Hello,

We clean and inspect storm drains and process pipes for towns and plants. Today a worker crawls in with a hand lance, and we want to end that. We need a tethered, tracked crawler that drives up to a deposit, jets it off the whole wall of the pipe, and films the work. We expect to take 12 a year.

The pipes are round, 600 to 700 mm inside, often part flooded and full of grit, so we need IP68. The nozzle should keep an even distance from the wall, between 90 and 180 mm. The operator must see the wall ahead and the place where the jet strikes.

Our reel gives 48 V, 350 W and Ethernet. Our pump gives 150 bar and 15 L/min through a hose with a G3/8 thread. At 50 m, hose and tether pull back with 100 N, and the crawler should still make 8 m a minute. Every spot round the wall should be struck at least 25 times a minute, even when debris drags at the nozzle with 30 N. We sometimes add 5 kg of sensors on top, or a nozzle 0.5 kg heavier.

Our access chambers are 1 m across, so keep it under 800 mm long. Two people handle it, so 40 kg is the limit, and it needs lifting points. If it dies in the pipe, we haul it out backwards with up to 600 N. Anyone beside it must be able to stop all movement at once.

Your metalworking shop would build them in small batches. There will be no moulds or casting patterns, and it should go together with hand tools.

Regards

The designer's answer:

## What the pipe and the jet ask for

Water at 150 bar leaves a nozzle at √(2 × 15 MPa / 1000 kg/m³) = 173 m/s. At 0.25 kg/s it pushes back with 43 N. With a nozzle 0.5 kg heavier, the lance's end sees 48 N.

I budget 30 kg. The pieces add up to about 33.8 kg, or 39.3 kg (385 N) with both payloads.

| Way to reach the whole wall | Result |
|---|---|
| Fixed ring of eight nozzles | 15 L/min is shared, so each jet has 43 / 8 = 5 N and a 0.5 mm hole that grit blocks |
| One lance turning about the pipe's axis | all 43 N in one jet through 1.4 mm: chosen |

The nozzle's tip runs at a radius of 190 mm. A centred lance then stands 110 mm off the wall in a 600 pipe and 160 mm in a 700.

## Keeping the lance central

| Track mounting | Result |
|---|---|
| Fixed legs | suit one pipe only |
| Legs that only swing | the belts stay 304 to 311 mm from the lance's axis; at 55° in a 700 pipe the lance sits 50 mm low, and the gap runs from 110 to 210 mm |
| Legs that swing and slide | 12 mm in to 43 mm out centres the lance from 600 to 700: chosen |

Each track swings from 55° to 30° from straight down on a hinge leaf. Its two legs slide on that leaf in straight slots. Two M8 lock screws a side hold both settings. On a flat floor, with the track right out, the load is 214 N × 116 mm = 25 N·m. At 10 kN of clamping each, friction 0.15 and a 45 mm radius, the screws hold 135 N·m.

At 55° only the lower edge of the belt touches the pipe. At about 41° both edges bear, so that is the normal setting. There the slide ends 3 mm short in a 700 pipe, and the lance runs about 4 mm low.

## A drive that fits inside the belt

A gearmotor of 42 × 140 mm set across the track would stick out far beyond a 75 mm belt. I lay it along the belt's loop and turn the corner with a 2:1 bevel pair. The sealed case is 80 mm deep. With 4 mm slide rails it clears the belt's teeth by 0.3 mm.

- **Speed:** 3200 rpm / 50 / 2 = 32 rpm; 30 teeth of 10 mm give 9.6 m/min.
- **Torque:** 60 W at 3200 rpm is 0.18 N·m; × 100 × 0.7 gives 12 N·m. I rate it at 5 and limit it to 10.
- **Pull:** 2 × 5 N·m / 47.7 mm = 209 N, and 419 N at peak.
- **Need:** when only their upper edges bear, the belts press on the pipe with 385 N / cos 48° = 575 N. If the rails carried all of it at friction 0.2, that costs 115 N. With the tether's 100 N it makes 215 N, just over the rating and about half the peak. The rating must rise to 6 N·m for 251 N, once the sealed motor's heat and the rails' drag in grit are tested.
- **Bevel teeth:** at 10 N·m, about 490 N on 8 mm of face gives some 160 MPa of bending; the maker's limits for that and for pitting must be checked.

The sprocket is at the rear and the idler in front. Two bolts push the case back to tension the belt. Slid 18 mm forward, the case lets the endless belt over the flanges.

## Turning 150 bar without a brake

Water comes along the lance's axis, so the motor must sit elsewhere. A straight gearmotor behind the countershaft would reach y = 272 mm and run into the electronics' sockets at the middle bulkhead, at 225 mm. I hang a worm gearmotor in a sealed box below instead. Its upright shaft drives a mitre pair, a countershaft and 20:40 spur gears. The worm holds the lance at rest.

- **Speed:** 3000 / 50 / 2 = 30 rpm.
- **Available:** 0.25 N·m × 50 × 0.5 × 2, less tooth losses, is 11 N·m; rated 10.
- **Needed:** 30 N × 0.19 m = 5.7 N·m, 0.9 for the heavier nozzle, and about 0.5 for the lance itself.

The hollow spindle runs in two 6005 bearings behind a lip seal at each end. The lance is 20 × 3 mm tube, with a hoop stress of 15 MPa × 14 / 6 = 35 MPa. Unequal flats on its foot carry the torque and let it in one way only, so the jet keeps its angle to the home sensor. A union nut only holds it in. The upright shaft's threaded tail carries nothing.

## Hauling it out

The tow eye pulls on a rod under the electronics tube, screwed to the middle bulkhead. The rod slides in the rear bulkhead, so the tube's cap is not loaded.

The weight holds the nose down about the sprockets with 331 N × 0.275 m = 91 N·m. With the tracks steepest and right out, the eye is 101 mm above a flat floor. Then 600 N lifts with 61 N·m, and a jet turned down adds 43 × 0.612 = 26. That leaves 4 N·m. With the tracks at 55° and 12 mm out from the slide's inner stop, the eye is only 41 mm up and the sum is 51. At the normal 41°, right out for a 700 pipe, it is 90 mm up, which leaves 11 N·m; under water even solid steel of this weight would lose 12. At every setting the eye must hang no higher than 41 mm, up to 60 mm lower than now, for the same 51; the rod's bending and the water's lift have to be worked out.

## Pieces for twelve a year

Nothing here repays a mould, so the metal pieces are cut from plate, sheet, bar and tube.

| Pieces | Material | Process |
|---|---|---|
| Front plate, bulkheads, rails, side plates, legs, lamp arms | 6061-T6 | laser, then drilled and tapped |
| Track cases, spindle housing, motor and driver boxes, gear guard, camera | 6061-T6 | milled |
| Tube and caps | 6061-T6 | turned |
| Hood, tray, mitre gears' cover | 5052-H32 | laser, brake |
| Lamp and camera brackets | 304 | laser, brake |
| Spindle, lance, its nut, inlet union | 316 | turned, bent, welded |
| Drive axles, countershaft, upright shaft, spur pinion | 420 | turned, milled, hobbed |
| Spur wheel | phosphor bronze | hobbed |
| Idlers; slide rails | acetal; HDPE | turned; sawn |

Milled rooms get round corners, and each half of a track case has its bearing and seal seats bored in one set-up. Dowel pairs meet one hole and one slot, so their spacing may scatter.

Bought in: gearmotors, bevel gears, belts, bearings, seals, swivel, hose, nozzle set, lamps, camera module, converters, drivers, stop switch and connectors.

## Power, leads and the stop

The drives take at most 10.4 A × 24 V = 250 W, the lamps 36 W and the 12 V side 20 W. At 92% conversion that is 333 W.

The stop switch opens the coils of two relays in series, and so does loss of the link. Camera and lamps stay on. The leads of camera, lamps and switch run through clips to keyed plugs on the tube's front cap; those of tracks and lance plug in there too. Only the two tracks share a coding, and the two lamps. Track and lamp leads hang in loops for the whole swing and slide. The hose runs along the axis, outside the electronics, and its inlet slides 5 mm forward and 3 mm back as pressure changes its length.

## Building and servicing

1. Close the track cases and test them through their ports; add wheels, belts, legs and lamps.
2. Slide spindle and countershaft into their housing, close it with the front plate and the seal plate, add gears and swivel, then raise the motor box into mesh and cover the mitre gears.
3. Fit hose, bulkheads and rails; test the water path at 225 bar, with the lance put on for it.
4. Slide in the electronics tray; mount the tracks with shims that leave 0.3 mm of play.
5. Fit hood, camera, switch and lance.

A track, lamp or camera unplugs with the tube shut. The tray draws out to the rear on its service loops.

## Check against the brief

| Target | Verdict |
|---|---|
| 600 to 700 pipe, 90 to 180 mm gap | met: 110 and about 160 |
| See the wall ahead | met through a clean window: in a 700 pipe the 65° view takes in the whole wall from about 160 mm ahead of the jet, though the lance crosses the picture once a turn; mud on the window is to be tested |
| See where the jet strikes | missed with the camera level: its 65° view meets a 600 pipe about 20 mm ahead of the jet at the top and 130 mm at the bottom; the jet strikes up to 82° off its axis, or 84° once a dome brings the lens 12 mm forward, so it needs a 180° lens. The lance's root still hides the strike at the bottom, so a second such camera must look from below the axis, beside the motor box; what the lance hides from both needs a trial |
| 8 m/min against 100 N | missed at the present rating, to be tested at 6 N·m: geared for 9.6, but it needs 215 N before seal drag, against 209 rated and 419 at peak. With no payload, the jet turned down and only the lower edges bearing, grip needs a friction of 100 N × cos 34° / 288 N = 0.29, and more in deep water; wet, silted walls must be tried |
| 25 strikes a minute with 30 N of drag | to be tested: geared for 30 rpm, with 7.1 of 10 N·m used before the friction of seals and swivel at 150 bar |
| 48 V, 350 W | not shown: the crawler's socket takes 333 W with all three drives at their peak; the tether's own loss, the second camera and the track brakes must share the 17 W left. The buyer must give the tether's resistance; if it takes too much, the drives' current limits must come down. Ethernet met: 50 m is half of what copper allows |
| 150 bar, G3/8 | thread met; pressure to be tested |
| 5 kg and 0.5 kg payloads | tipping met on dry ground: about the idlers the weight holds the tail down with 331 N × 0.100 m = 33 N·m; jet and nozzle lift it with 48 N × 0.237 m = 11. The water's lift on the tail has to be worked out, and the hood still needs fixings for the sensors, to a pattern from the buyer |
| Under 800 mm | met: 690 |
| 40 kg, lifting points | weight met bare, at about 33.8 kg; with both payloads 39.3 kg leaves 0.7 for the changes, which isn't shown to be enough: their weights must be added up, and pieces lightened if they pass it. An even lift for two people missed: there are two eyes, each on a block that holds it 35 mm ahead of its bulkhead. That puts the front one about 20 mm ahead of the centre of mass, so both carry; close to the bulkhead it would stand behind the centre of mass and carry all the weight, and the nose would dip. But it still carries 33.8 × 190 / 210 = 30.6 kg and the rear one 3.2, so it must move further forward, clear of the tilting camera, until two people share the weight |
| 600 N haul | on dry ground met at the normal setting (80 of 91 N·m), but not shown at the steepest, widest one, where the last 4 N·m hang on an estimated weight; in deep water, which takes part of the weight, missed there and at the normal setting for a 700 pipe, and to be tested at the others. The eye must come down |
| IP68 | missed by the stop switch, which is rated IP67: water in it could bridge its contacts, so it must be an IP68 one; the rest is to be tested, at a depth and for a time set with the buyer |
| Stop all movement at once | missed on a slope, where the tracks may creep. The switch cuts all three drives and sits in the middle of the rear bulkhead, within reach of both sides; at the left front it would be hard to reach from the right, and from the left the hand would go in 80 mm behind the turning lance. The jet runs on, so the buyer must say how the pump can be stopped from there too |
| 12 a year, no moulds, hand tools | number and no moulds met; hand tools alone missed, as bearings, seals and dowels also need a hand press: the buyer must be asked to accept one |

Weak spots: the mitre gears aren't sealed and need washing and grease, and their life in grit is to be tested; they can nip a finger, so a sheet cover, held by two screws, closes them in. The tracks have no brake, so that the crawler can be hauled, and it may creep on a slope. Each track motor needs a spring brake that slips at 5 N·m at the sprocket: the pair holds 209 N and still yields to the 600 N haul. Its place has to be worked out, as the case has only 10 mm free behind the motor.

The model that follows doesn't yet have the higher track rating, the lower tow eye, the front lifting eye's new place, the sensors' fixings, the IP68 stop switch, the new cameras or the track brakes. All of them hold up its release.

design.py (build123d, millimetres) builds the pieces and their assembly, and ends with product, the parts list, where each made piece names the folder of its shop programs. Its other words: bodies: what moves as one, the first standing still; joins: how the copies of a body hold; joints: a tree, each at 0 in the pose drawn; stops: copies that meet at the end of a range; couples: gears, screws, belts and cables; rolls: how it runs on the floor; cables: drawn only; order: each copy with the way it comes from, and how far; show: about six seconds of the product at work; along: threaded on before the wire is fixed; yearly: how many are made in a year; spec: the ratings, loads, sizes and flows of such a product; drives: what moves each axis; tools: tool points with their payload. Part 1 of 5:

FILE: design.py
"""Tracked in-pipe jet cleaning and inspection crawler. The lance's axis runs along y; the front plate's face is y = 0."""

import math
from collections import defaultdict
from functools import cache

from build123d import *


def sin(angle):
    return math.sin(math.radians(angle))


def cos(angle):
    return math.cos(math.radians(angle))


def ring(radius, count, start=0.0):
    return [(radius * cos(start + 360 * k / count), radius * sin(start + 360 * k / count)) for k in range(count)]


def grid(xs, ys):
    return [(x, y) for x in xs for y in ys]


def both(size, middle=0.0):
    return (middle - size, middle + size)


# ---------------------------------------------------------------- standards
PITCH = {2: 0.4, 3: 0.5, 4: 0.7, 5: 0.8, 6: 1.0, 8: 1.25, 10: 1.5, 12: 1.75}
CLEAR = {2: 2.4, 3: 3.4, 4: 4.5, 5: 5.5, 6: 6.6, 8: 9.0, 10: 11.0}
CAP_HEAD = {2: (3.8, 1.5), 3: (5.5, 2.5), 4: (7, 3), 5: (8.5, 4), 6: (10, 5), 8: (13, 6)}  # ISO 4762: head, key
COUNTERBORE = {2: 4.2, 3: 6.0, 4: 7.5, 5: 9.5}
BUTTON_HEAD = {3: (5.7, 2), 4: (7.6, 2.5), 5: (9.5, 3), 6: (10.5, 4)}  # ISO 7380: head, key
SUNK_HEAD = 2.24  # ISO 10642: head over thread
HEXAGON = {5: (8, 3.5, 4.7, 4.7), 6: (10, 4, 5.2, 7), 8: (13, 5.3, 6.8, 9.2)}  # flats, bolt head, nut's steel, nut
WASHER = {6: (6.4, 18), 8: (8.4, 16)}  # ISO 7093 and ISO 7089
BONDED_SEAL, BONDED_T = {5: (5.7, 9), 6: (6.7, 10)}, 1
CIRCLIP_GROOVE, CIRCLIP_W = 14.3, 1.1  # DIN 471, for 15
WASHER_T = 1.6
BEARINGS = {6001: (12, 28, 8), 6002: (15, 32, 9), 6005: (25, 47, 12), 6803: (17, 26, 5)}  # all 2RS, greased for life
JOURNAL, SEAT, LAND = 0.01, 0.01, -0.03  # over the bearing's size: k6 on the shaft, H7 in the housing, and a seal's land, which the bearing passes freely
SEAL_D, SEAL_W, SEAL_SEAT = {12: 22, 15: 26, 18: 30, 25: 40}, 7, 7.5  # DIN 3760, by shaft; each has its sprung lip toward the water, whose pressure closes it
SEAL_STOP = 2  # the ledge that a seal's rim is pressed against
CORD_D, CORD_OFF, GROOVE_W, GROOVE_H = 2, 2.8, 2.6, 1.6  # face seals: the cord lies in a groove round the room, and the metal faces close on each other
KEYS = {3: (1.8, 1.4), 5: (3.0, 2.3), 6: (3.5, 2.8)}  # DIN 6885: depth in shaft, in hub
KEY_L = {3: 14, 5: 12, 6: 14}
FINE = 1.5  # pitch of the fine threads, M12 to M24
G14, G38, G38_CORE, G_PITCH = 13.16, 16.66, 15.3, 1.337  # ISO 228: G1/4 and G3/8
CONE_MOUTH, CONE_ANGLE = 14, 60  # ISO 8434-6: the seat in a G3/8 male end, for a hose's swivel nut
GLAND = {12: (15, 22, 6.5), 16: (19, 25, 10.2)}  # flats, height, bore
GLAND_THREAD = 8
CONNECTOR = {8: (12, 14, 10, 30), 12: (16, 18, 15, 38)}  # IEC 61076-2, by coupling thread: mounting thread, flats, plug across, plug long
CODINGS = {  # IEC 61076-2: coupling thread, poles, the key's angle from pole 1, rating. No plug enters a socket of another coding; the poles are evenly spaced
    "M12 T4": (12, 4, 0, "12 A"), "M12 L4": (12, 4, 22, "16 A"), "M12 A4": (12, 4, 45, "4 A"), "M12 D4": (12, 4, 68, "Ethernet"),
    "M8 A3": (8, 3, 0, "3 A"), "M8 A4": (8, 4, 45, "3 A"), "M8 B5": (8, 5, 36, "3 A"), "M8 A6": (8, 6, 30, "1.5 A"), "M8 A8": (8, 8, 22, "1.5 A"),
}
POLES, POLE_L = {8: (1.8, 0.8, 3), 12: (2.5, 1.2, 4.5)}, 4  # by coupling thread: radius of the poles, their holes across, radius of the key
COUPLING, SOCKET_BACK = (13, 22), 4  # where the coupling thread starts and ends, and the socket's back, from the flange
END_FLOAT = 0.2  # between the two bearings of a shaft
DOWEL_D, DOWEL_L = 4, 12  # ISO 2338
DOWEL_SLOT, DOWEL_FLOAT = 4.05, 0.5  # the second dowel of each pair stands in a slot: its width, and the room each way toward the first
LEAD_IN = 0.5
GASKET_T, GASKET_GAP = 1.0, 0.8
SHEET_T = 2

# ---------------------------------------------------------------- frame; heights count from the lance's axis
SLOPE = 35  # of the shoulders; the flanks and the tracks' axles stand square to them


def slant(side, out, up):
    """x and height of a point that lies out along a shoulder and up square to it."""
    return (side * (out * cos(SLOPE) + up * sin(SLOPE)), up * cos(SLOPE) - out * sin(SLOPE))


PLATE_T, PLATE_TOP, PLATE_FOOT, WAIST = 10, 84, -85, 70
SHOULDER, FLANK = 92, 67  # the plate's slanted faces, from the axis
MIDDLE_Y, REAR_Y = 225, 435  # bulkheads' front faces
RAIL_T, OVERHANG = 5, 3
RAIL_END = REAR_Y + PLATE_T + OVERHANG
RAIL_SCREW_Y = [y + PLATE_T / 2 for y in (0, MIDDLE_Y, REAR_Y)]
SHOULDER_RAIL_W, SHOULDER_MID, SHOULDER_SCREW = 78, 27, 10
SIDE_RAIL_W, FLANK_MID, FLANK_SCREW = 58, 61, 14
RAIL_WINDOWS, RAIL_BORDER = [(24, 112), (124, 212), (248, 329), (341, 422)], 14
CLIP_X, CLIP_Y, CLIP_W, CLIP_T = 22, (335, 150), 12, 1.5
CLIPS = {"stop": (5, 1, CLIP_Y[0], 0), "right": (16, 1, CLIP_Y[1], -90), "left": (14, -1, CLIP_Y[1], 90)}  # bore, side, place, turn
EDGE_THREAD = 13
HOOD_EDGE, HOOD_SKIRT, HOOD_CORNER = FLANK + RAIL_T + 1, 84, 5
CLAMP_W, CLAMP_T, CLAMP_FLANGE, CLAMP_LIP, CLAMP_TOP, CLAMP_FOOT, CLAMP_R = 32, 14, 4, 16, 16, -20, 3
CLAMP_GAP = RAIL_T + SHEET_T + 1
CLAMP_SCREWS, CLAMP_EAR = [(-22, -12), (22, -12), (0, -26)], 7
KNOB_D, KNOB_H, KNOB_STUD, KNOB_Y = 32, 17, 30, 8
EYE_BLOCK, EYE_EDGE, EYE_SCREW, EYE_SCREW_Z = (40, 45, 24), 10, 13, 72
EYE_Y = [y - EYE_BLOCK[1] + EYE_EDGE for y in (MIDDLE_Y, REAR_Y)]  # the front eye stands 20 ahead of the centre of mass, so that both carry
EYE_THREAD = 17  # DIN 580 M10
# The tow eye lies 41 above the belts' lowest edge: 600 N on it lift the nose with 25 N m and the jet turned down with 26, against 91 from the weight
TOW_Z, TOW_D, TOW_Y = -195, 20, MIDDLE_Y + PLATE_T
BULKHEAD_WINDOW, HOSE_WAY = [(26, -8), (58, -8), (88, 35), (40, 66), (26, 60)], 30
SEAM_Z, SEAM_W, SEAM_DEPTH, PLATE_HOLES, SMALL_HOLE = -20, 2, 0.6, [(63, 5), (30, -76)], 2.5

# ---------------------------------------------------------------- lance drive
HOUSING_L, HOUSING_W, HOUSING_WEB, HOUSING_R, FOOT_W, FOOT_T = 82, 80, 40, 9, 104, 10
HOUSING_END = PLATE_T + HOUSING_L
HOUSING_SCREWS = grid(both(31), both(31))
SEAL_SCREWS = grid(both(26), both(26))
HOUSING_DOWELS = [(0, 33), (16, -79)]
FOOT_SCREWS, FOOT_DOWELS, ACCESS_D = grid(both(46), (25, 60)), grid(both(46), [42.5]), 8  # the dowels set the mitre gears' mesh
SPUR_M, WHEEL_TEETH, PINION_TEETH, SPUR_W, BACKLASH = 2, 40, 20, 16, 0.15
COUNTER_Z = -SPUR_M * (WHEEL_TEETH + PINION_TEETH) / 2
SEAL_PLATE_END = HOUSING_END + PLATE_T
SPUR_Y = SEAL_PLATE_END + 2
SPUR_END, KEY_Y = SPUR_Y + SPUR_W, SPUR_Y + 0.5 + KEY_L[6] / 2
WHEEL_BORE, PINION_BORE, HOME_R, HOME_HOLE, HOME_GAP = 20, 10, 26, 12, 1
GUARD_WALL, GUARD_GAP, GUARD_ROOM_H, GUARD_BOSS_T, GUARD_FLANGE, GUARD_FLANGE_T, GUARD_SHAFT = 3, 2, 31, 9, 12, 5, 18
GUARD_H, GUARD_RADII = GUARD_ROOM_H + GUARD_BOSS_T, [SPUR_M * (teeth + 2) / 2 + GUARD_GAP for teeth in (WHEEL_TEETH, PINION_TEETH)]
GUARD_SCREWS = [(side * (GUARD_RADII[k] + 7.5) * cos(angle), k * COUNTER_Z + (GUARD_RADII[k] + 7.5) * sin(angle)) for k, angle in ((0, 55), (0, -15), (1, -32)) for side in (1, -1)]
GUARD_END = SEAL_PLATE_END + GUARD_H
SPINDLE_NOSE, SPINDLE_COLLAR, SPINDLE_NUT_END, SPINDLE_END, WATERWAY = -20, 31, 131, GUARD_END + 15, 8
COUNTER_NOSE, COUNTER_COLLAR, COUNTER_END = -18, 16, 132
RELIEF_W, M8_RELIEF, M20_RELIEF, M24_RELIEF, G14_RELIEF, G38_RELIEF = 3, 6.2, 17.6, 21.6, 11, 14.5
MITRE_M, MITRE_TEETH, MITRE_FACE, MITRE_BACK, MITRE_HUB, MITRE_END, MITRE_PIN, MITRE_Y = 2, 20, 9, 22, 26, 31.5, 27, -32
UPRIGHT_TOP, UPRIGHT_STEP, UPRIGHT_FOOT, UPRIGHT_FLAT = -44, -73, -165, 4.5
UPRIGHT_LAND, UPRIGHT_CONE, UPRIGHT_SEAT, GUTTER_D, CUP_DEPTH, DRAIN_W = 15, 3.5, 4, 32, 8, 6
TAIL_D, TAIL_PITCH, TAIL_DEPTH, TAIL_ROOT, TAIL_RELIEF = 10, 2, 1.2, 0.6, 4  # Tr10x2, ISO 2904
THRUST_D, THRUST_T = 54, 2.8
BOX_W, BOX_H, BOX_CHAMFER, BOX_Y = 140, 128, 22, 10
BOX_WALL, BOX_R, BOX_DEPTH, BOX_FLOOR = 5, 40, 96, 5
TOP_W, TOP_L, TOP_T = 154, 146, 18  # flush with the box at the rear
TOP_UNDER, TOP_HOLE = PLATE_FOOT - TOP_T, (60, 6)
BOX_SCREWS = [*grid(both(46), both(64.5, BOX_Y)), *grid(both(64.5), both(46, BOX_Y))]
NOSE_SCREW, NOSE_SCREW_Z, BOX_PORT = 12.5, -152, (-8, -159)  # the test port is in the left wall
BOX_GLAND, BOX_PROBE = (-16, -178), (-45, 20)
WORM_H, WORM_SCREWS, WORM_MOTOR, WORM_PILOT_H = 58, grid(both(21), both(15)), (21, -30), 2
DRIVER, DRIVER_SCREW, DRIVER_FLANGE, LANCE_DRIVER_AT = (60, 34, 18), 26, 3, (-34, 30)
POST_X, POST_Y, POST_D, POST_WALL, LUG, LUG_Z = 51, -20, 12, 3, (16, 28, 10), -24
COVER_WALL, COVER_FOOT, COVER_H, COVER_FRONT, COVER_SCREWS = 29, 42, 50.5, -61, grid(both(36.5), [-30])
COVER_NOTCH, COVER_NOTCH_Z = (21, 31, -11.5), 44  # clears the heads of the housing's screws
COLLAR_D, COLLAR_FLATS, COLLAR_FLATS_L, COLLAR_Y, COLLAR_L, COLLAR_LIP, COLLAR_THREAD = 32, 30, 12, -3, 27, 4.5, 24  # a union nut
# The lance's foot: its flats are unequal, so it sits in the spindle's slot one way only, and the jet keeps its angle to home
DOG_FLATS, DOG_L, FOOT_HEAD_D, NECK_D, WELD_LAND = (-8, 9), 4, 22.2, 19, 4
SPIGOT_D, SPIGOT_PLAY, SPIGOT_ROOT, SPIGOT_GROOVE, SPIGOT_END, BACKUP_T = 14, 0.03, 10.8, (-12.5, -8.4), -5.5, 1.4
NOSE_ROOT, FOOT_SEAT, FOOT_SHOULDER = COLLAR_Y + 1, SPINDLE_NOSE + DOG_L, COLLAR_Y - COLLAR_L + COLLAR_LIP
# The lance sweeps clear in front of the camera at its full tilt
LANCE_D, LANCE_WALL, LANCE_R, LANCE_ROOT, LANCE_Y, LANCE_END, LANCE_SOCKET, LANCE_ANGLE = 20, 3, 55, -38, -127, 100, 13, 28
END_D, END_ROUND, END_HEX, END_FLATS, END_L, END_THREAD, END_BORE = 25, 10, 29, 24, 33, 11, 6
COUPLER_AT, END_HOLE_AT = LANCE_END - LANCE_SOCKET + END_L, 19
COUPLER_L, NOZZLE_D, TIP_R, ORIFICE = 49, 42, 190, 1.4
PLUG_D, PLUG_GROOVE = 11.8, (38, 42)  # 1/4 inch quick coupling; its balls lock in the groove
SWIVEL_Y, SWIVEL_BODY, SWIVEL_END, SWIVEL_D, TORQUE_PIN_Z, PIN_BUSH_D = GUARD_END + 2, GUARD_END + 22, GUARD_END + 69, 36, 27, 10
HOSE_D, HOSE_BORE, FERRULE, NIPPLE_HEX, HOSE_NUT_L = 17, 9.5, 30, 8, 18  # DN10
HOSE_TIP, HOSE_COLLAR, HOSE_NECK, HOSE_NUT_LIP = 9.4, 14.6, 12, 3.5  # the tail that the swivel nut draws into the cone
# The inlet slides on its flats, as the hose shortens by up to 4 % or grows by 2 % under pressure; the supply hose is tied to the tow eye
HOSE_FLOAT, INLET_D, INLET_FLATS, INLET_HEX, INLET_HEAD, INLET_PORT, INLET_NUT, INLET_NOSE = (5, 3), 26, 21, 30, 20, 13, 12, 14
INLET_Y, INLET_SHANK = REAR_Y - HOSE_FLOAT[1], PLATE_T + sum(HOSE_FLOAT)
HOSE_END = INLET_Y - INLET_NUT - RELIEF_W - HOSE_NUT_L

# ---------------------------------------------------------------- tracks: x back from the idler, y inboard, z up the axle
# Tipping about the idlers: 33.8 kg at y = 210 hold the tail down with 33 N m; the jet turned up and the nozzle's payload, 48 N at y = -127, lift it with 11.4
TRACK_Y, TRACK_OUT, TRACK_UP = 110, 246, -40
BELT_W, BELT_R, TREAD_H, TREADS, TREAD_W, TREAD_RIBS, SIPE = 75, 55, 4, 35, 24, 7, 2
BELT_PITCH, BELT_TEETH, SPROCKET_TEETH, TOOTH_H, TOOTH_W, NOTCH_H, NOTCH_W = 10, 105, 30, 2.5, (5.3, 3.5), 3, (6.6, 3.8)  # T10, ISO 17396
CENTRES, PITCH_R = (BELT_TEETH - SPROCKET_TEETH) * BELT_PITCH / 2, SPROCKET_TEETH * BELT_PITCH / 2 / math.pi
WHEEL_R = round(PITCH_R - 0.92, 2)  # the cords lie that far outside the sprocket
IDLER_R, FLANGE_R, FLANGE_IN, FLANGE_OUT = WHEEL_R - TOOTH_H, 49, BELT_W / 2 + 0.5, BELT_W / 2 + 3  # flanges on both wheels guide the belt
AXIS_Z = -slant(1, TRACK_OUT + BELT_R, TRACK_UP - BELT_W / 2)[1]
# The case drives the rear wheel, which keeps the weight behind the idler; its own x runs forward from the sprocket
CASE_R, CASE_END, CASE_H, CASE_CORNER, BOSS_D, BOSS_H = 40, 209, 27, 14, 40, 35.5
ROOM_R, ROOM_END, ROOM_H, ROOM_CORNER, GEAR_ROOM_H, GEAR_ROOM_END = 27, 196, 22.5, 7, 18, 30
RIB_X, RIB_W, RIB_SCREWS = (59, 167), 14, (-22, 0, 22)
CASE_SCREW_R = 34.5
CASE_SCREWS = [*grid((38, 112, 186), both(CASE_SCREW_R)), *[(CASE_SCREW_R * cos(a), CASE_SCREW_R * sin(a)) for a in (135, 225)]]
CASE_DOWELS, CASE_GLAND_Z = [(80, CASE_SCREW_R), (146, -CASE_SCREW_R)], -12
CASE_PORT, CASE_PORT_BOSS, CASE_PROBE = (112, 0), 14, (170, 22)  # the test port lies under a window of the lower side plate, the leak probe in the case's lowest edge
MOTOR_X, MOTOR_PLATE_T, TENON_W, TENON_H, MOTOR_PILOT, MOTOR_SCREWS = 46, 18, 36, 2, 22, ring(17.5, 4, 45)
MOTOR_D, MOTOR_L, MOTOR_SHAFT, MOTOR_SHAFT_L = 42, 140, 8, 26
BEVEL_M, BEVEL_TEETH, BEVEL_FACE, BEVEL_FRONT, BEVEL_SCREW, PINION_END = 1.5, (32, 16), 8, 4, 38, 43
AXLE_COLLAR, SPROCKET_IN, WEB_IN, SPROCKET_OUT, CUP_D = 20, 28.5, 36.5, 43, 76
# The axle's ends are oblong, so a sprocket half fits only in steps of half a turn, which is 15 whole teeth
OBLONG, OBLONG_R, OBLONG_PLAY = (11, 9), 2, 0.12
AXLE_NECK, AXLE_CONE = 13, 2  # DIN 3760's lead-in for the seals; the oblong lies inside the neck, clear of their lips
IDLER_BORE, IDLER_COLLAR, IDLER_PIN, IDLER_SEAT, IDLER_SEAL_D, IDLER_GRIP = 26, 19, 12, 22, 35, 0.08
TAKE_UP = (-18, 4)  # slid forward, to 357 centres, the case lets the belt over both wheels' flanges: that takes 1043 of its 1050
SIDE_T, UPPER_Z, LOWER_Z = 4, 54, -44  # the side plates' inner faces
SIDE_NOSE, SIDE_TAIL, SIDE_OUT, SIDE_IN, SIDE_R = -48, CENTRES + 35, -34, 80, 24
SLIDE_X, SLIDE_W, SLIDE_T, SLIDE_SCREW_X, SLIDE_SCREW_Z = (20, 230), 50, 4, (58, 128, 170), 14
TENSION_BAR, TENSION_L, TENSION_SCREW, TENSION_BOLT, RIB_FACE = 12, 32, 10, 50, CENTRES - RIB_X[1] - RIB_W / 2
TENSION_X = RIB_FACE + TAKE_UP[0] - 2 - TENSION_BAR / 2
TENSION_WINDOW = (TENSION_X - 65, TENSION_X - 8, -20, 24, 8)  # a spanner reaches bolt and nut through it
RIB_AT = grid([CENTRES - x for x in RIB_X], RIB_SCREWS)
# Each track swings on a hinge leaf and slides on it, along slots in its legs: the slide's ends put the lance on the centre line of a 600 and a 700 pipe
HINGE_AT, HINGE_PIN, HINGE_THREAD, LOCK_R, LOCK_ANGLE, SPLAY_RANGE, REACH = (165, -24), 10, 13, 45, 28, 25, (-12, 43)
HINGE_IN, HINGE_Z = TRACK_OUT - HINGE_AT[0], HINGE_AT[1] - TRACK_UP
LOCK_IN, LOCK_Z = HINGE_IN + LOCK_R * cos(LOCK_ANGLE), HINGE_Z + LOCK_R * sin(LOCK_ANGLE)
SLOT_INSET, SLOT_PLAY = 0.5, 0.1  # what the play adds at each end of a slot: degrees at the lock screw, millimetres at the pin
EAR = [(100, -62), (176, -33), (176, -16), (140, 28)]  # of the bulkheads, out and up
LEG_T, LEG_EDGE, LEG_RIM, LEAF_T, LEAF_END = 10, BELT_R + 3, 10, 16, 24
# The leaf has this play between the legs, and the legs between the shims, which are picked from 0.5 to 1.5 to suit the plates as rolled. The rear lock screw
# draws leaf and leg to its own bulkhead, as drawn; the front one then springs the ears together by the play
HINGE_PLAY, SHIM_T, SHIM_W, HINGE_SHOULDER = 0.3, 1, 22, 25
BULKHEAD_X = (MIDDLE_Y + PLATE_T - TRACK_Y, REAR_Y - TRACK_Y)  # their inner faces
LEG_X = (BULKHEAD_X[0] + SHIM_T + HINGE_PLAY, BULKHEAD_X[1] - SHIM_T - LEG_T)
LEAF_L = LEG_X[1] - LEG_X[0] - LEG_T - HINGE_PLAY
LEG_SCREW_IN, LEAF_X = (LEG_EDGE + 5, SIDE_IN - 7), LEG_X[1] - LEAF_L / 2
LEG_SCREWS = grid([x + LEG_T / 2 for x in LEG_X], LEG_SCREW_IN)
DBOX, DBOX_AT, DBOX_ROOM, DBOX_FLOOR, DBOX_SUNK = (100, 66, 32), (30, 44), (40, 20), 4, 6
DBOX_SCREWS, DBOX_LEDGE, DBOX_GLANDS, DBOX_PORT_Z = grid((-42, 0, 42), both(28)), 9, both(12.5), 15
ARM_T, ARM_R, ARM_SCREWS = 8, 16, [(-8, 66), (36, 66)]
LAMP_AT, LAMP_PIVOT_H, LAMP_STEM, LAMP_D, LAMP_FACE, LAMP_WINDOW, LAMP_LUG_W = (-55, 111), 32, 70, 115, -30, 94, 46
LAMP_EAR_R, LAMP_SHEET, TILT = 13, 3, 30
LEDS = [*[(p, 23) for p in ring(35, 6)], *[(p, 20) for p in ring(12.5, 3, 90)]]

# ---------------------------------------------------------------- camera, from its pivot
PIVOT_Y, PIVOT_Z = -32, 74
CAMERA_W, LENS_Z, CAMERA_FRONT, NOSE_L, NOSE_D = 56, 46, -40, 6, 55
CAMERA_UNDER, CAMERA_TOP, CAMERA_BACK, POD_UNDER = 18, 86, 27, 42
CAMERA_SIDE = [(CAMERA_FRONT + NOSE_L, CAMERA_UNDER), (5, CAMERA_UNDER), (CAMERA_BACK, POD_UNDER), (CAMERA_BACK, CAMERA_TOP), (-12, CAMERA_TOP), (CAMERA_FRONT + NOSE_L + 3, CAMERA_UNDER + CAMERA_W), (CAMERA_FRONT + NOSE_L, CAMERA_UNDER + CAMERA_W)]
CAMERA_RADII = [0, 0, 0, 0, 0, 8.5, 0]
LENS_RING_D, LENS_RING_T, LENS_OPENING, LENS_SCREWS = 48, 4, 28, ring(21, 3, 90)
GLASS_D, GLASS_T, GLASS_SEAT, GLASS_LIP, MODULE_D, MODULE_ROOM, WIRE_WAY = 36, 3, 9, 29, 26, 44, (2, 62)
GLASS_PLAY = 0.3  # behind the glass: the lens ring seats on the body, and only the O-ring presses the glass against it
GLASS_LEDGE = LENS_RING_T + GLASS_T + GLASS_PLAY
MODULE_L = MODULE_ROOM - LENS_RING_T - GLASS_T - 0.5  # the lens stands close behind the glass, and sees 65 degrees each way
POD_L, POD_FRONT, POD_FLANGE_T, POD_FLANGE_FRONT, POD_BROW = {-1: 49, 1: 25}, -13, 3, -22, 71
POD_FRONT_SCREWS, POD_REAR_SCREWS = grid([-17.5], (47, 60, 73)), grid([22.5], (47, 81))
POD_ROOM, POD_ROOM_AT, POD_END, POD_PANEL = (24, 28), (7, 64), 8, {-1: (17, 45), 1: (7, 21)}
POD_GRIP, PANEL_DEPTH, POD_CORNER = 19, 4, 5
LASER, LASER_Y, LASER_SCREW = (52, 30, 13), 3, 16
FOOT_PROFILE = [(-25, CAMERA_UNDER), (-25, 12), (-11, 12), (-11, -11), (10, -11), (21, -5), (21, 5), (5, CAMERA_UNDER)]
CAMERA_FOOT_SCREWS, STOP_PIN_R = grid((-18, 0, 18), [-19.5]), 16
BRACKET_SPAN, BRACKET_EAR_R, BRACKET_SCREWS = (-24, 13), 11, grid(both(18), (-16, 4))
CAMERA_ARCH = [(116, -15, 123), (131, 17, 101), (145, 59, 80), (155, 94, 27), (106, 127, 5)]  # its lead, from the lance's axis
TIE_D, TIE_W, TIE_T, TIE_HEAD = 8.2, 3.5, 1.2, 4  # two ties, pulled tight into the lead's jacket

# ---------------------------------------------------------------- stop switch
SWITCH_Z = 75  # of the plate's screws, on the rear bulkhead
SWITCH_PLATE, SWITCH_PLATE_AT, SWITCH_PLATE_SCREWS, SPACER_L, SPACER_D, SPACER_WALL = (48, 94), (-18.5, 2), grid([0], both(38)), 8, 10, 2
SWITCH_SEAM_X = -7
SWITCH, SWITCH_AT, SWITCH_SCREWS, SWITCH_RIVETS = (31, 78, 16), (-20.5, -3), [(-5, 32), (-3, -34)], [(10, -3), (-9, -18)]

# ---------------------------------------------------------------- electronics, from the tube's axis
TUBE_Z, TUBE_D, TUBE_WALL, TUBE_SEAT, TUBE_RING = -96, 130, 4, 123, 144
CAP_T, SPIGOT_L, RING_CORD, RING_GROOVE_W, RING_GROOVE_AT = 8, 14, 3, 3.8, 6
TUBE_Y = MIDDLE_Y + PLATE_T + CAP_T
TUBE_L = REAR_Y + PLATE_T - TUBE_Y - 0.6  # it floats on its O-rings, so that the rear cap seats on the bulkhead
FRONT_ROOM_D, FRONT_CAP_SCREWS, CAP_WINDOW = 98, ring(54, 4, 45), 96
REAR_CAP_D, REAR_ROOM_D, REAR_FLOOR, REAR_CAP_SCREWS = 150, 104, 5, ring(70, 6)
PORTS = dict(zip(("camera", "right lamp", "left lamp", "video", "left track", "lance", "right track", "stop"), ring(35, 8, 22.5))) | dict(zip(("home", "heater", "laser"), ring(12, 3, 90)))
# Each kind of lead has its own coding. Only the lamps, and the tracks, share one: their outlets are alike, and each track's driver has its own bus address
LEADS = {"left track": "M12 T4", "right track": "M12 T4", "lance": "M12 L4", "camera": "M12 A4", "video": "M12 D4",
         "left lamp": "M8 A3", "right lamp": "M8 A3", "home": "M8 A4", "stop": "M8 B5", "heater": "M8 A6", "laser": "M8 A8"}
PLUGS = {name: CODINGS[LEADS[name]][0] for name in PORTS}
TETHER_AT, TEST_PORT_AT, PROBE, PROBE_Z = (0, -32), (0, 36), (16, 6, 2), -46.5
TRAY_W, TRAY_FRONT, TRAY_FLANGE, TRAY_SCREWS = 96, 254, 20, grid(both(25), [12])
TRAY_NOTCH = (80, 280)
TRAY_END = REAR_Y + PLATE_T - REAR_FLOOR
STANDOFF_D, STANDOFF_L, BOARD_T, BOARD_W, BOARD_INSET = 4.2, 8, 1.6, 84, 4
BOARDS = {"Controller board": (313, 58), "Power board": (386, 86)}  # middle, length
SOCKETS = {  # keyed plugs, from each board's middle
    "Controller board": {"heater": (-28, 22), "home": (-17, 22), "laser": (-6, 22), "camera": (4, 22), "link": (22, 22), "12 V": (-26, -22), "serial": (-13, -22), "leak": (0, -22)},
    "Power board": {"left track": (-22, -18), "lance": (0, -18), "right track": (22, -18), "left lamp": (-27, -36), "right lamp": (-15, -36), "stop": (-3, -36), "link": (22, -35), "24 V": (-24, 35)},
}
MODULES = {"Drive converter": ((0, 385), (62, 70, 20)), "Logic converter": ((22, 319), (26, 50, 14)), "Ethernet switch": ((-16, 322), (44, 44, 14))}


def board_screws(name):
    return grid(both(BOARD_W / 2 - BOARD_INSET), both(BOARDS[name][1] / 2 - BOARD_INSET))


def module_screws(name):
    w, l, _ = MODULES[name][1]
    return [(s * (w / 2 - 5), s * (l / 2 - 5)) for s in (-1, 1)]


# ================================================================ features
X, Y, Z = Vector(1, 0, 0), Vector(0, 1, 0), Vector(0, 0, 1)
DOWN = (Align.CENTER, Align.CENTER, Align.MAX)
UP = (Align.CENTER, Align.CENTER, Align.MIN)
CUT = Mode.SUBTRACT


def on(points, z):
    return [(x, y, z) for x, y in points]


def mirrored(half):
    return [*half, *[(-x, y) for x, y in reversed(half)]]


def mirror_list(values):
    return [*values, *reversed(values)]


def outline(points, radii=0):
    """A polygon with rounded corners: one radius, or one for each corner."""
    with BuildSketch() as sketch:
        Polygon(*points, align=None)
        for point, radius in zip(points, radii if isinstance(radii, list) else [radii] * len(points)):
            if radius:
                fillet(sketch.vertices().sort_by_distance((*point, 0))[0], radius)
    return sketch.sketch


def panel(x0, x1, y0, y1, radius=0):
    return outline([(x0, y0), (x1, y0), (x1, y1), (x0, y1)], radius)


def disc(d, at=(0, 0)):
    with BuildSketch() as sketch:
        with Locations(at):
            Circle(d / 2)
    return sketch.sketch


def hexagon(flats):
    return outline(ring(flats / 2 / cos(30), 6))


def slot(a, b, width):
    with BuildSketch() as sketch:
        SlotCenterPoint(((a[0] + b[0]) / 2, (a[1] + b[1]) / 2), b, width)
    return sketch.sketch


def curved_slot(centre, radius, start, sweep, width):
    with BuildSketch() as sketch:
        with BuildLine(mode=Mode.PRIVATE) as path:
            CenterArc(centre, radius, start, sweep)
        SlotArc(path.edge(), width)
    return sketch.sketch


def belted(a, ra, b, rb):
    """Two circles and the tangents round them."""
    way = math.degrees(math.atan2(b[1] - a[1], b[0] - a[0]))
    lean = math.degrees(math.acos((ra - rb) / math.dist(a, b)))
    rim = lambda c, r, angle: (c[0] + r * cos(way + angle), c[1] + r * sin(way + angle))
    with BuildSketch() as sketch:
        with BuildLine():
            ThreePointArc(rim(a, ra, lean), rim(a, ra, 180), rim(a, ra, -lean))
            Line(rim(a, ra, -lean), rim(b, rb, -lean))
            ThreePointArc(rim(b, rb, -lean), rim(b, rb, 0), rim(b, rb, lean))
            Line(rim(b, rb, lean), rim(a, ra, lean))
        make_face()
    return sketch.sketch


def folded(points, thickness=SHEET_T):
    """The section of a sheet whose middle runs through the points, bent at a radius of one thickness."""
    with BuildLine() as middle:
        FilletPolyline(*points, radius=1.5 * thickness)
    with BuildSketch() as sketch:
        trace(middle.edges(), thickness)
    return sketch.sketch


def slab(sketch, start, end, plane=Plane.XY, mode=Mode.ADD):
    extrude(plane.offset(min(start, end)) * sketch, abs(end - start), dir=plane.z_dir, mode=mode)


def turned(profile, plane=Plane.XY, mode=Mode.ADD):
    """Revolves (radius, z) points about the plane's normal."""
    revolve(plane * (Plane.XZ * outline(profile)), Axis(plane.origin, plane.z_dir), mode=mode)


def stepped(start, steps, bore=0, ends=(LEAD_IN, LEAD_IN)):
    """A shaft's profile from (diameter, end) steps, with a lead-in at each end and at each shoulder that something slides over."""
    points, sizes = [(bore / 2, start)], [d for d, _ in steps]
    for k, (d, end) in enumerate(steps):
        first = ends[0] if k == 0 else LEAD_IN * (d > max(sizes[:k]) + LEAD_IN)
        last = ends[1] if k == len(steps) - 1 else LEAD_IN * (d > max(sizes[k + 1:]) + LEAD_IN)
        points += [(d / 2 - first, start), (d / 2, start + first)] if first else [(d / 2, start)]
        points += [(d / 2, end - last), (d / 2 - last, end)] if last else [(d / 2, end)]
        start = end
    return [*points, (bore / 2, start)]


def holes(kind, points, out, d, depth=0, blind=False, pitch=None):
    """Holes with their mouths at the points, open toward out. kind: drill, tap, fit (H7, with a lead-in), flat (a counterbore) or sink (90 degrees, d at the mouth)."""
    with Locations(*[Plane(point, z_dir=out) for point in points]):
        if kind == "sink":
            Cone(0, d / 2, d / 2, align=DOWN, mode=CUT)
            return
        Cylinder(d / 2, depth, align=DOWN, mode=CUT)
        if kind == "fit":
            Cone(d / 2, d / 2 + LEAD_IN, LEAD_IN, align=DOWN, mode=CUT)
        if kind == "fit" and blind and d <= DOWEL_D:
            Cylinder(d / 2 - 0.1, depth + 1, align=DOWN, mode=CUT)
        if kind == "tap" and blind:
            lead = pitch or PITCH[d]
            Cylinder(round(d - lead, 1) / 2, depth + 3 * lead, align=DOWN, mode=CUT)


def dowel_slot(at, out, along, depth):
    """A blind slot with a lead-in, open toward out."""
    plane, ends = Plane(at, along, out), grid(both(DOWEL_FLOAT), [0])
    slab(slot(*ends, DOWEL_SLOT), -depth, 0, plane, CUT)
    loft([plane.offset(-LEAD_IN) * slot(*ends, DOWEL_SLOT), plane * slot(*ends, DOWEL_SLOT + 2 * LEAD_IN)], ruled=True, mode=CUT)


def dowel_seats(points, out):
    """For two dowels that are fast in the other piece: a hole that locates, and a slot that points at it and only clocks, so their distance is free to scatter"""
    (first, second), depth = map(Vector, points), DOWEL_L / 2 + 0.5
    holes("fit", [first], out, DOWEL_D, depth, blind=True)
    dowel_slot(second, out, (second - first).normalized(), depth)


def counterbored(points, out, thread, depth, sunk):
    holes("drill", points, out, CLEAR[thread], depth)
    holes("flat", points, out, COUNTERBORE[thread], sunk)


def countersunk(points, out, thread, depth):
    holes("drill", points, out, CLEAR[thread], depth)
    holes("sink", points, out, SUNK_HEAD * thread)


def cord_groove(line, depth):
    """For a face seal round a room; line(off) is the room's outline, grown by off."""
    slab(line(CORD_OFF + GROOVE_W / 2) - line(CORD_OFF - GROOVE_W / 2), 0, depth, mode=CUT)


def shaft_keyway(width, shaft, middle):
    slab(slot(*grid([0], both((KEY_L[width] - width) / 2, middle)), width), shaft / 2 - KEYS[width][0], shaft, Plane.YZ, CUT)


def hub_keyway(width, bore, start, end):
    slab(panel(0, bore / 2 + KEYS[width][1], *both(width / 2)), start, end, mode=CUT)


def tooth_gap(module, teeth, backlash):
    """The gap between two involute teeth of 20 degrees, on the x axis."""
    pitch = module * teeth / 2
    base, root, tip = pitch * cos(20), pitch - 1.25 * module, pitch + 1.2 * module
    involute = lambda r: math.degrees(math.tan(a := math.acos(min(base / r, 1))) - a)
    half = lambda r: 90 / teeth + math.degrees(backlash / 2 / pitch) - involute(pitch) + involute(r)
    low = max(base, root + 0.1)
    radii = [low + (tip - low) * k / 4 for k in range(5)]
    flank = [(r * cos(half(r)), r * sin(half(r))) for r in radii]
    other = [(x, -y) for x, y in flank]
    foot = (root * cos(half(root)), root * sin(half(root)))
    with BuildSketch() as sketch:
        with BuildLine():
            Spline(*flank)
            Line(flank[-1], other[-1])
            Spline(*other)
            Polyline(other[0], (foot[0], -foot[1]), foot, flank[0])
        make_face()
    return sketch.sketch


def bevel_teeth(module, teeth, mate, face, back, first_gap=0):
    """A straight bevel gear's toothed cone, its apex at the origin."""
    cone = math.degrees(math.atan2(teeth, mate))
    length = module * teeth / 2 / sin(cone)
    toe = 1 - face / length
    spot = lambda high, share=1: (share * (length * sin(cone) + high * cos(cone)), share * (length * cos(cone) - high * sin(cone)))
    heel, nose = spot(-1.4 * module), spot(-1.4 * module, toe)
    turned([(0, nose[1]), nose, spot(module, toe), spot(module), heel, (heel[0] - 1, back), (0, back)])
    gap = Pos(-length * math.tan(math.radians(cone)), 0) * tooth_gap(module, teeth / cos(cone), BACKLASH)
    sections = [Plane((spot(0, f)[0], 0, spot(0, f)[1]), (cos(cone), 0, -sin(cone)), (sin(cone), 0, cos(cone))) * gap.face().transform_geometry(Matrix([[f, 0, 0, 0], [0, f, 0, 0], [0, 0, f, 0]])) for f in (toe - 0.05, 1.05)]
    cutter = Solid.make_loft([section.outer_wire() for section in sections], ruled=True)
    with PolarLocations(0, teeth, first_gap):
        add(cutter, mode=CUT)


# ================================================================ frame
def plate_top():
    """The right half of the outline that the front plate and the bulkheads share, from the waist up."""
    return [(WAIST, (WAIST * cos(SLOPE) - FLANK) / sin(SLOPE)), slant(1, FLANK, SHOULDER), ((SHOULDER - PLATE_TOP * cos(SLOPE)) / sin(SLOPE), PLATE_TOP)]


def rail_threads():
    for side in (1, -1):
        holes("tap", on([slant(side, s, SHOULDER) for s in both(SHOULDER_SCREW, SHOULDER_MID)], PLATE_T / 2), (*slant(side, 0, 1), 0), 5, EDGE_THREAD, blind=True)
        holes("tap", on([slant(side, FLANK, n) for n in both(FLANK_SCREW, FLANK_MID)], PLATE_T / 2), (*slant(side, 1, 0), 0), 5, EDGE_THREAD - 4, blind=True)


def shaft_seals(z, out):
    """Seats for the lip seals of spindle and countershaft. They are bored from the bearings' side, so the plate bears on the outer rings only; the wide mouths let the seals drain."""
    for shaft, at in ((25, (0, 0, z)), (12, (0, COUNTER_Z, z))):
        holes("drill", [at], out, SEAL_D[shaft] - 2 * SEAL_STOP, PLATE_T)
        holes("fit", [at], out, SEAL_D[shaft], SEAL_SEAT, blind=True)
    dowel_seats(on(HOUSING_DOWELS, z), out)


def seam():
    return panel(*both(WAIST + 3), *both(SEAM_W / 2, SEAM_Z))


@cache
def make_front_plate():
    with BuildPart() as plate:
        slab(outline(mirrored([(WAIST, PLATE_FOOT), *plate_top()]), mirror_list([6, 6, 2, 6])), 0, PLATE_T)
        slab(seam(), PLATE_T - SEAM_DEPTH, PLATE_T, mode=CUT)
        holes("drill", on(PLATE_HOLES, PLATE_T), Z, SMALL_HOLE, 3, blind=True)
        shaft_seals(0, -Z)
        holes("drill", on(HOUSING_SCREWS, 0), -Z, CLEAR[8], PLATE_T)
        holes("drill", on(grid(both(POST_X), [LUG_Z + LUG[2] / 2]), 0), -Z, CLEAR[5], PLATE_T)
        clamps = [slant(side, SHOULDER_MID + s, SHOULDER + n) for side in (1, -1) for s, n in CLAMP_SCREWS]
        holes("tap", on([*clamps, *[(x, PIVOT_Z + z) for x, z in BRACKET_SCREWS]], 0), -Z, 5, PLATE_T)
        rail_threads()
    return plate.part


def bulkhead():
    """Outline with the ears for the legs, the ring round the tube, whose flanks run on into a keel for the tow rod, and the windows"""
    keel = TUBE_Z - TUBE_RING
    slab(outline(mirrored([*[slant(1, *p) for p in EAR], *plate_top()]), mirror_list([0, 8, 8, 12, 4, 2, 6])), 0, PLATE_T)
    slab(outline([*[(x, TUBE_Z + z) for x, z in ring(TUBE_RING / 2 / cos(30), 6)[:4]], (0, keel)], [*[20] * 4, (TOW_Z - keel) * sin(30)]), 0, PLATE_T)
    for side in (1, -1):
        slab(outline([(side * x, z) for x, z in BULKHEAD_WINDOW], 6), 0, PLATE_T, mode=CUT)
        slab(curved_slot(slant(side, *HINGE_AT), LOCK_R, 90 + side * (90 - SLOPE - LOCK_ANGLE - SLOT_INSET), -side * (SPLAY_RANGE - 2 * SLOT_INSET), CLEAR[8]), 0, PLATE_T, mode=CUT)


def bulkhead_holes():
    holes("fit", on([slant(side, *HINGE_AT) for side in (1, -1)], PLATE_T), Z, HINGE_PIN, PLATE_T)
    holes("drill", on(grid(both(EYE_SCREW), [EYE_SCREW_Z]), PLATE_T), Z, CLEAR[6], PLATE_T)
    rail_threads()


@cache
def make_middle_bulkhead():
    with BuildPart() as plate:
        bulkhead()
        slab(disc(CAP_WINDOW, (0, TUBE_Z)), 0, PLATE_T, mode=CUT)
        slab(disc(HOSE_WAY) + slot((0, 0), (0, TORQUE_PIN_Z), PIN_BUSH_D), 0, PLATE_T, mode=CUT)  # the swivel, once unscrewed, drops out of the slot with its pin
        bulkhead_holes()
        holes("drill", [(x, TUBE_Z + z, PLATE_T) for x, z in FRONT_CAP_SCREWS], Z, CLEAR[5], PLATE_T)
        holes("drill", [(0, TOW_Z, PLATE_T)], Z, CLEAR[8], PLATE_T)
    return plate.part


def inlet_section(play=0):
    return disc(INLET_D + play) & panel(*both((INLET_FLATS + play) / 2), *both(INLET_D))


@cache
def make_rear_bulkhead():
    with BuildPart() as plate:
        bulkhead()
        slab(disc(TUBE_D + 0.8, (0, TUBE_Z)), 0, PLATE_T, mode=CUT)
        slab(inlet_section(0.5), 0, PLATE_T, mode=CUT)
        bulkhead_holes()
        holes("drill", [(0, TOW_Z, PLATE_T)], Z, TOW_D + 0.5, PLATE_T)
        holes("tap", [(x, TUBE_Z + z, PLATE_T) for x, z in REAR_CAP_SCREWS], Z, 5, PLATE_T)
        holes("tap", [(y, SWITCH_Z + x, 0) for x, y in SWITCH_PLATE_SCREWS], -Z, 5, PLATE_T)
    return plate.part


@cache
def make_tow_rod():
    """Takes the tow eye's pull under the tube to the middle bulkhead. It slides in the rear one, so that the tube's cap and the thin ring there carry none of it"""
    length = RAIL_END - TOW_Y
    with BuildPart() as rod:
        turned(stepped(0, [(TOW_D, length)], ends=(LEAD_IN, 1)))
        holes("tap", [(0, 0, 0)], -Z, 8, 21, blind=True)
        holes("tap", [(0, 0, length)], Z, 10, EYE_THREAD + 3, blind=True)
    return rod.part


def rail(width):
    slab(panel(*both(width / 2), -OVERHANG, RAIL_END, 2), 0, RAIL_T)
    for start, end in RAIL_WINDOWS:
        slab(panel(*both(width / 2 - RAIL_BORDER), start, end, 10), 0, RAIL_T, mode=CUT)


@cache
def make_shoulder_rail():
    with BuildPart() as part:
        rail(SHOULDER_RAIL_W)
        countersunk(on(grid(both(SHOULDER_SCREW), RAIL_SCREW_Y), RAIL_T), Z, 5, RAIL_T)
    return part.part


@cache
def make_side_rail():
    with BuildPart() as part:
        rail(SIDE_RAIL_W)
        holes("drill", on(grid(both(FLANK_SCREW), RAIL_SCREW_Y), RAIL_T), Z, CLEAR[5], RAIL_T)
        holes("tap", on(grid(both(CLIP_X), CLIP_Y), RAIL_T), Z, 5, RAIL_T)  # two rows, so that it suits either side
    return part.part


def hood_line():
    """The right half of the hood's section, along the middle of the sheet."""
    lift = RAIL_T + SHEET_T / 2
    ridge = ((SHOULDER + lift - (PLATE_TOP + lift) * cos(SLOPE)) / sin(SLOPE), PLATE_TOP + lift)
    return [slant(1, HOOD_EDGE + SHEET_T / 2, HOOD_SKIRT), slant(1, HOOD_EDGE + SHEET_T / 2, SHOULDER + lift), ridge]


@cache
def make_hood():
    with BuildPart() as hood:
        slab(folded(mirrored(hood_line())), OVERHANG, -RAIL_END, Plane.XZ)
        fillet([edge for edge in hood.edges().filter_by(GeomType.LINE).group_by(Axis.Z)[1] if edge.length < 2 * SHEET_T], HOOD_CORNER)
        holes("drill", on(grid([0], EYE_Y), PLATE_TOP + RAIL_T + SHEET_T), Z, CLEAR[10], SHEET_T)
    return hood.part


@cache
def make_clamp_block():
    (ear_x, ear_z), (_, chin_z) = CLAMP_SCREWS[1:]
    half = [(CLAMP_EAR, chin_z - CLAMP_EAR), (ear_x + CLAMP_EAR, ear_z - CLAMP_EAR), (ear_x + CLAMP_EAR, ear_z + CLAMP_EAR), (CLAMP_W / 2, ear_z + CLAMP_EAR), (CLAMP_W / 2, CLAMP_TOP)]
    with BuildPart() as block:
        slab(outline(mirrored(half), mirror_list([6, 6, 6, CLAMP_R + 0.5, CLAMP_R])), -CLAMP_LIP, CLAMP_FLANGE, Plane.XZ)
        slab(panel(*both(CLAMP_W / 2), CLAMP_FOOT, CLAMP_TOP, CLAMP_R), CLAMP_FLANGE, CLAMP_T, Plane.XZ)
        slab(panel(*both(CLAMP_W), 2 * CLAMP_FOOT, CLAMP_GAP), -CLAMP_LIP, 0, Plane.XZ, CUT)
        slab(panel(*both(CLAMP_W), -0.5, CLAMP_GAP), 0, OVERHANG + 0.5, Plane.XZ, CUT)  # jaw for the edge of rail and hood
        holes("drill", [(x, -CLAMP_FLANGE, z) for x, z in CLAMP_SCREWS], -Y, CLEAR[5], CLAMP_FLANGE)
        holes("tap", [(0, KNOB_Y, CLAMP_TOP)], Z, 6, CLAMP_TOP - CLAMP_GAP)
    return block.part


@cache
def make_eye_block():
    w, l, h = EYE_BLOCK
    with BuildPart() as block:
        slab(panel(*both(w / 2), -EYE_EDGE, l - EYE_EDGE), -h, 0)
        holes("tap", [(0, 0, 0)], Z, 10, h)
        holes("tap", [(x, l - EYE_EDGE, EYE_SCREW_Z - PLATE_TOP - RAIL_T) for x in both(EYE_SCREW)], Y, 6, 18, blind=True)
    return block.part


@cache
def make_post_lug():
    w, l, h = LUG
    with BuildPart() as lug:
        slab(panel(*both(w / 2), -l, 0), 0, h)
        countersunk([(0, POST_Y, h)], Z, 5, h)
        holes("tap", [(0, 0, h / 2)], Y, 5, 10, blind=True)
    return lug.part


@cache
def make_post():
    with BuildPart() as post:
        turned(stepped(0, [(POST_D, LUG_Z - PLATE_FOOT)], POST_D - 2 * POST_WALL, (0, 0)))
    return post.part


@cache
def make_spacer():
    with BuildPart() as spacer:
        turned(stepped(0, [(SPACER_D, SPACER_L)], SPACER_D - 2 * SPACER_WALL, (0, 0)))
    return spacer.part


def switch_seam():
    return panel(*both(SEAM_W / 2, SWITCH_SEAM_X), *both(SWITCH_PLATE[1] / 2 + 3, SWITCH_PLATE_AT[1]))


@cache
def make_switch_plate():
    with BuildPart() as plate:
        slab(panel(*both(SWITCH_PLATE[0] / 2, SWITCH_PLATE_AT[0]), *both(SWITCH_PLATE[1] / 2, SWITCH_PLATE_AT[1]), 4), 0, SIDE_T)
        slab(switch_seam(), SIDE_T - SEAM_DEPTH, SIDE_T, mode=CUT)
        holes("drill", on(SWITCH_PLATE_SCREWS, SIDE_T), Z, CLEAR[5], SIDE_T)
        holes("tap", [(SWITCH_AT[0] + x, SWITCH_AT[1] + z, SIDE_T) for x, z in SWITCH_SCREWS], Z, 4, SIDE_T)
    return plate.part


# ================================================================ lance drive
@cache
def make_spindle_housing():
    """The shafts slide in with their bearings on; the two plates close the bores and stop the outer rings."""
    foot, side = PLATE_FOOT + FOOT_T, HOUSING_W / 2
    half = [(FOOT_W / 2, PLATE_FOOT), (FOOT_W / 2, foot), (HOUSING_WEB / 2, foot), (HOUSING_WEB / 2, -side), (side, -side), (side, side)]
    with BuildPart() as housing:
        slab(outline(mirrored(half), mirror_list([1, 1, *[HOUSING_R] * 4])), 0, HOUSING_L)
        holes("fit", [(0, 0, HOUSING_L)], Z, BEARINGS[6005][1] + SEAT, HOUSING_L)
        holes("fit", [(0, COUNTER_Z, HOUSING_L)], Z, BEARINGS[6001][1] + SEAT, HOUSING_L)
        holes("sink", [(0, 0, 0)], -Z, BEARINGS[6005][1] + 2 * LEAD_IN)
        holes("sink", [(0, COUNTER_Z, 0)], -Z, BEARINGS[6001][1] + 2 * LEAD_IN)
        for z, out, screws, thread, depth in ((HOUSING_L, Z, HOUSING_SCREWS, 8, 21), (0, -Z, SEAL_SCREWS, 5, 14)):
            holes("tap", on(screws, z), out, thread, depth, blind=True)
            holes("fit", on(HOUSING_DOWELS, z), out, DOWEL_D, DOWEL_L / 2, blind=True)
        under = lambda points: [(x, PLATE_FOOT, HOUSING_END - y) for x, y in points]
        holes("drill", under(FOOT_SCREWS), -Y, CLEAR[6], FOOT_T)
        dowel_seats(under(FOOT_DOWELS), -Y)
        holes("drill", under([(x, y) for x, y in BOX_SCREWS if abs(x) < FOOT_W / 2 and y > PLATE_T]), -Y, ACCESS_D, FOOT_T)  # over two of the box's screws
    return housing.part

def gear_room(off):
    return belted((0, 0), GUARD_RADII[0] + off, (0, COUNTER_Z), GUARD_RADII[1] + off)


@cache
def make_seal_plate():
    with BuildPart() as plate:
        slab(gear_room(GUARD_FLANGE), 0, PLATE_T)
        shaft_seals(PLATE_T, Z)
        counterbored(on(SEAL_SCREWS, 0), -Z, 5, PLATE_T, 5.5)
        holes("tap", on(GUARD_SCREWS, PLATE_T), Z, 4, PLATE_T)
    return plate.part


@cache
def make_gear_guard():
    """Sealed by a cord and a lip seal, and packed with grease"""
    with BuildPart() as guard:
        slab(gear_room(GUARD_FLANGE), 0, GUARD_FLANGE_T)
        slab(gear_room(GUARD_WALL), 0, GUARD_ROOM_H + GUARD_WALL)
        slab(belted((0, 0), SEAL_D[GUARD_SHAFT] / 2 + 4, (0, HOME_R), 9), GUARD_ROOM_H, GUARD_H)
        slab(gear_room(0), 0, GUARD_ROOM_H, mode=CUT)
        cord_groove(gear_room, GROOVE_H)
        holes("drill", [(0, 0, GUARD_ROOM_H)], -Z, GUARD_SHAFT + 2, GUARD_BOSS_T)
        holes("fit", [(0, 0, GUARD_ROOM_H)], -Z, SEAL_D[GUARD_SHAFT], SEAL_SEAT, blind=True)
        holes("tap", [(0, HOME_R, GUARD_H)], Z, 8, GUARD_BOSS_T, pitch=1)
        holes("drill", on(GUARD_SCREWS, 0), -Z, CLEAR[4], GUARD_FLANGE_T)
    return guard.part


def journals(number, collar):
    """A shaft's steps from the front seal's land to the rear one's."""
    seat, _, width = BEARINGS[number]
    return [(seat + LAND, PLATE_T), (seat + JOURNAL, PLATE_T + width), (collar, HOUSING_END - width - END_FLOAT), (seat + JOURNAL, HOUSING_END), (seat + LAND, SPUR_Y)]


def dog_slot():
    return panel(*DOG_FLATS, *both(COLLAR_D / 2))


@cache
def make_spindle():
    bore, floor = SPIGOT_D / 2, SPIGOT_END + 0.5
    with BuildPart() as spindle:
        turned(stepped(SPINDLE_NOSE, [(COLLAR_THREAD, NOSE_ROOT - RELIEF_W), (M24_RELIEF, NOSE_ROOT), *journals(6005, SPINDLE_COLLAR), (WHEEL_BORE, SPINDLE_NUT_END),
                                      (GUARD_SHAFT, GUARD_END), (G38_RELIEF, GUARD_END + RELIEF_W), (G38, SPINDLE_END)], WATERWAY, (1, 1)))
        turned([(0, SPINDLE_NOSE), (bore + LEAD_IN, SPINDLE_NOSE), (bore + LEAD_IN, FOOT_SEAT), (bore, FOOT_SEAT + 1.5), (bore, floor), (0, floor)], mode=CUT)  # H8, with a lead-in for the O-ring
        slab(dog_slot(), SPINDLE_NOSE, FOOT_SEAT, mode=CUT)
        shaft_keyway(6, WHEEL_BORE, KEY_Y)
    return spindle.part


@cache
def make_countershaft():
    seat = BEARINGS[6001][0]
    with BuildPart() as shaft:
        turned(stepped(COUNTER_NOSE, [*journals(6001, COUNTER_COLLAR), (PINION_BORE, SPUR_END - 1), (M8_RELIEF, SPUR_END + 1.5), (8, COUNTER_END)], ends=(LEAD_IN, 1)))
        shaft_keyway(3, PINION_BORE, KEY_Y)
        holes("drill", [(seat / 2, 0, MITRE_Y + MITRE_PIN)], X, DOWEL_D, seat)
    return shaft.part


CLIP_Z = TOP_UNDER - WORM_H - 1.15


@cache
def make_upright_shaft():
    """Carries the lower mitre gear. Its threaded tail stands free and carries nothing. Flat and groove pass clear through the seal, which a cone leads onto its hardened and ground land."""
    root, start = TAIL_D / 2 - TAIL_DEPTH, UPRIGHT_STEP + TAIL_RELIEF
    flare = (TAIL_DEPTH + 0.2) * math.tan(math.radians(15))
    groove = Plane.XZ * outline([(root, -TAIL_ROOT / 2), (TAIL_D / 2 + 0.2, -TAIL_ROOT / 2 - flare), (TAIL_D / 2 + 0.2, TAIL_ROOT / 2 + flare), (root, TAIL_ROOT / 2)])
    one_turn = Solid.sweep(groove.face(), Wire([Edge.make_helix(TAIL_PITCH, TAIL_PITCH, TAIL_D / 2)]), is_frenet=True)
    with BuildPart() as shaft:
        turned(stepped(UPRIGHT_FOOT, [(12, CLIP_Z), (9, TOP_UNDER - WORM_H), (12, UPRIGHT_STEP), (2 * root - 0.2, start), (TAIL_D, UPRIGHT_TOP)]))
        turned([(0, TOP_UNDER), (6, TOP_UNDER), (UPRIGHT_LAND / 2, TOP_UNDER + UPRIGHT_CONE), (UPRIGHT_LAND / 2, COUNTER_Z - MITRE_END), (0, COUNTER_Z - MITRE_END)])
        slab(panel(UPRIGHT_FLAT, 12, *both(12)), UPRIGHT_FOOT, TOP_UNDER, mode=CUT)
        for k in range(round((UPRIGHT_TOP - start) / TAIL_PITCH) + 2):
            add(Pos(0, 0, start - TAIL_PITCH + k * TAIL_PITCH) * Rot(0, 0, 10) * one_turn, mode=CUT)
        holes("drill", [(6, 0, COUNTER_Z - MITRE_PIN)], X, DOWEL_D, 12)
    return shaft.part


def spur_gear(teeth, bore, key):
    turned(stepped(0, [(SPUR_M * (teeth + 2), SPUR_W)], bore))
    gap = tooth_gap(SPUR_M, teeth, BACKLASH)
    extrude([Rot(0, 0, (k + 0.5) * 360 / teeth) * gap.face() for k in range(teeth)], SPUR_W, dir=Z, mode=CUT)
    hub_keyway(key, bore, 0, SPUR_W)


@cache
def make_spur_wheel():
    with BuildPart() as wheel:
        spur_gear(WHEEL_TEETH, WHEEL_BORE, 6)
        holes("drill", [(0, HOME_R, SPUR_W)], Z, HOME_HOLE, SPUR_W)  # the home sensor finds this hole
    return wheel.part


@cache
def make_spur_pinion():
    with BuildPart() as pinion:
        spur_gear(PINION_TEETH, PINION_BORE, 3)
    return pinion.part


@cache
def make_thrust_washer():
    with BuildPart() as washer:
        turned(stepped(0, [(THRUST_D, THRUST_T)], MITRE_HUB + 0.4, (0, LEAD_IN)))
    return washer.part


def box_outline():
    half, cut = BOX_W / 2, BOX_W / 2 - BOX_CHAMFER
    return outline(mirrored([(cut, BOX_Y - half), (half, BOX_Y - cut), (half, BOX_Y + cut), (cut, BOX_Y + half)]), 8)


def box_room():
    return panel(*both(BOX_W / 2 - BOX_WALL), *both(BOX_W / 2 - BOX_WALL, BOX_Y), BOX_R)


BOX_RIM = TOP_UNDER - GASKET_GAP


@cache
def make_motor_box():
    with BuildPart() as box:
        slab(box_outline(), -BOX_H, 0)
        slab(box_room(), -BOX_DEPTH, 0, mode=CUT)
        slab(box_room(), -BOX_H, -BOX_DEPTH - BOX_FLOOR, mode=CUT)  # the skirt is hollow
        holes("tap", on(BOX_SCREWS, 0), Z, 4, 12, blind=True)
        countersunk([(x, BOX_Y - BOX_W / 2, NOSE_SCREW_Z - BOX_RIM) for x in both(NOSE_SCREW)], -Y, 4, BOX_WALL)
        holes("tap", [(BOX_GLAND[0], BOX_Y + BOX_W / 2, BOX_GLAND[1] - BOX_RIM)], Y, 12, BOX_WALL, pitch=FINE)
        holes("tap", [(-BOX_W / 2, BOX_PORT[0], BOX_PORT[1] - BOX_RIM)], -X, 5, BOX_WALL)
    return box.part
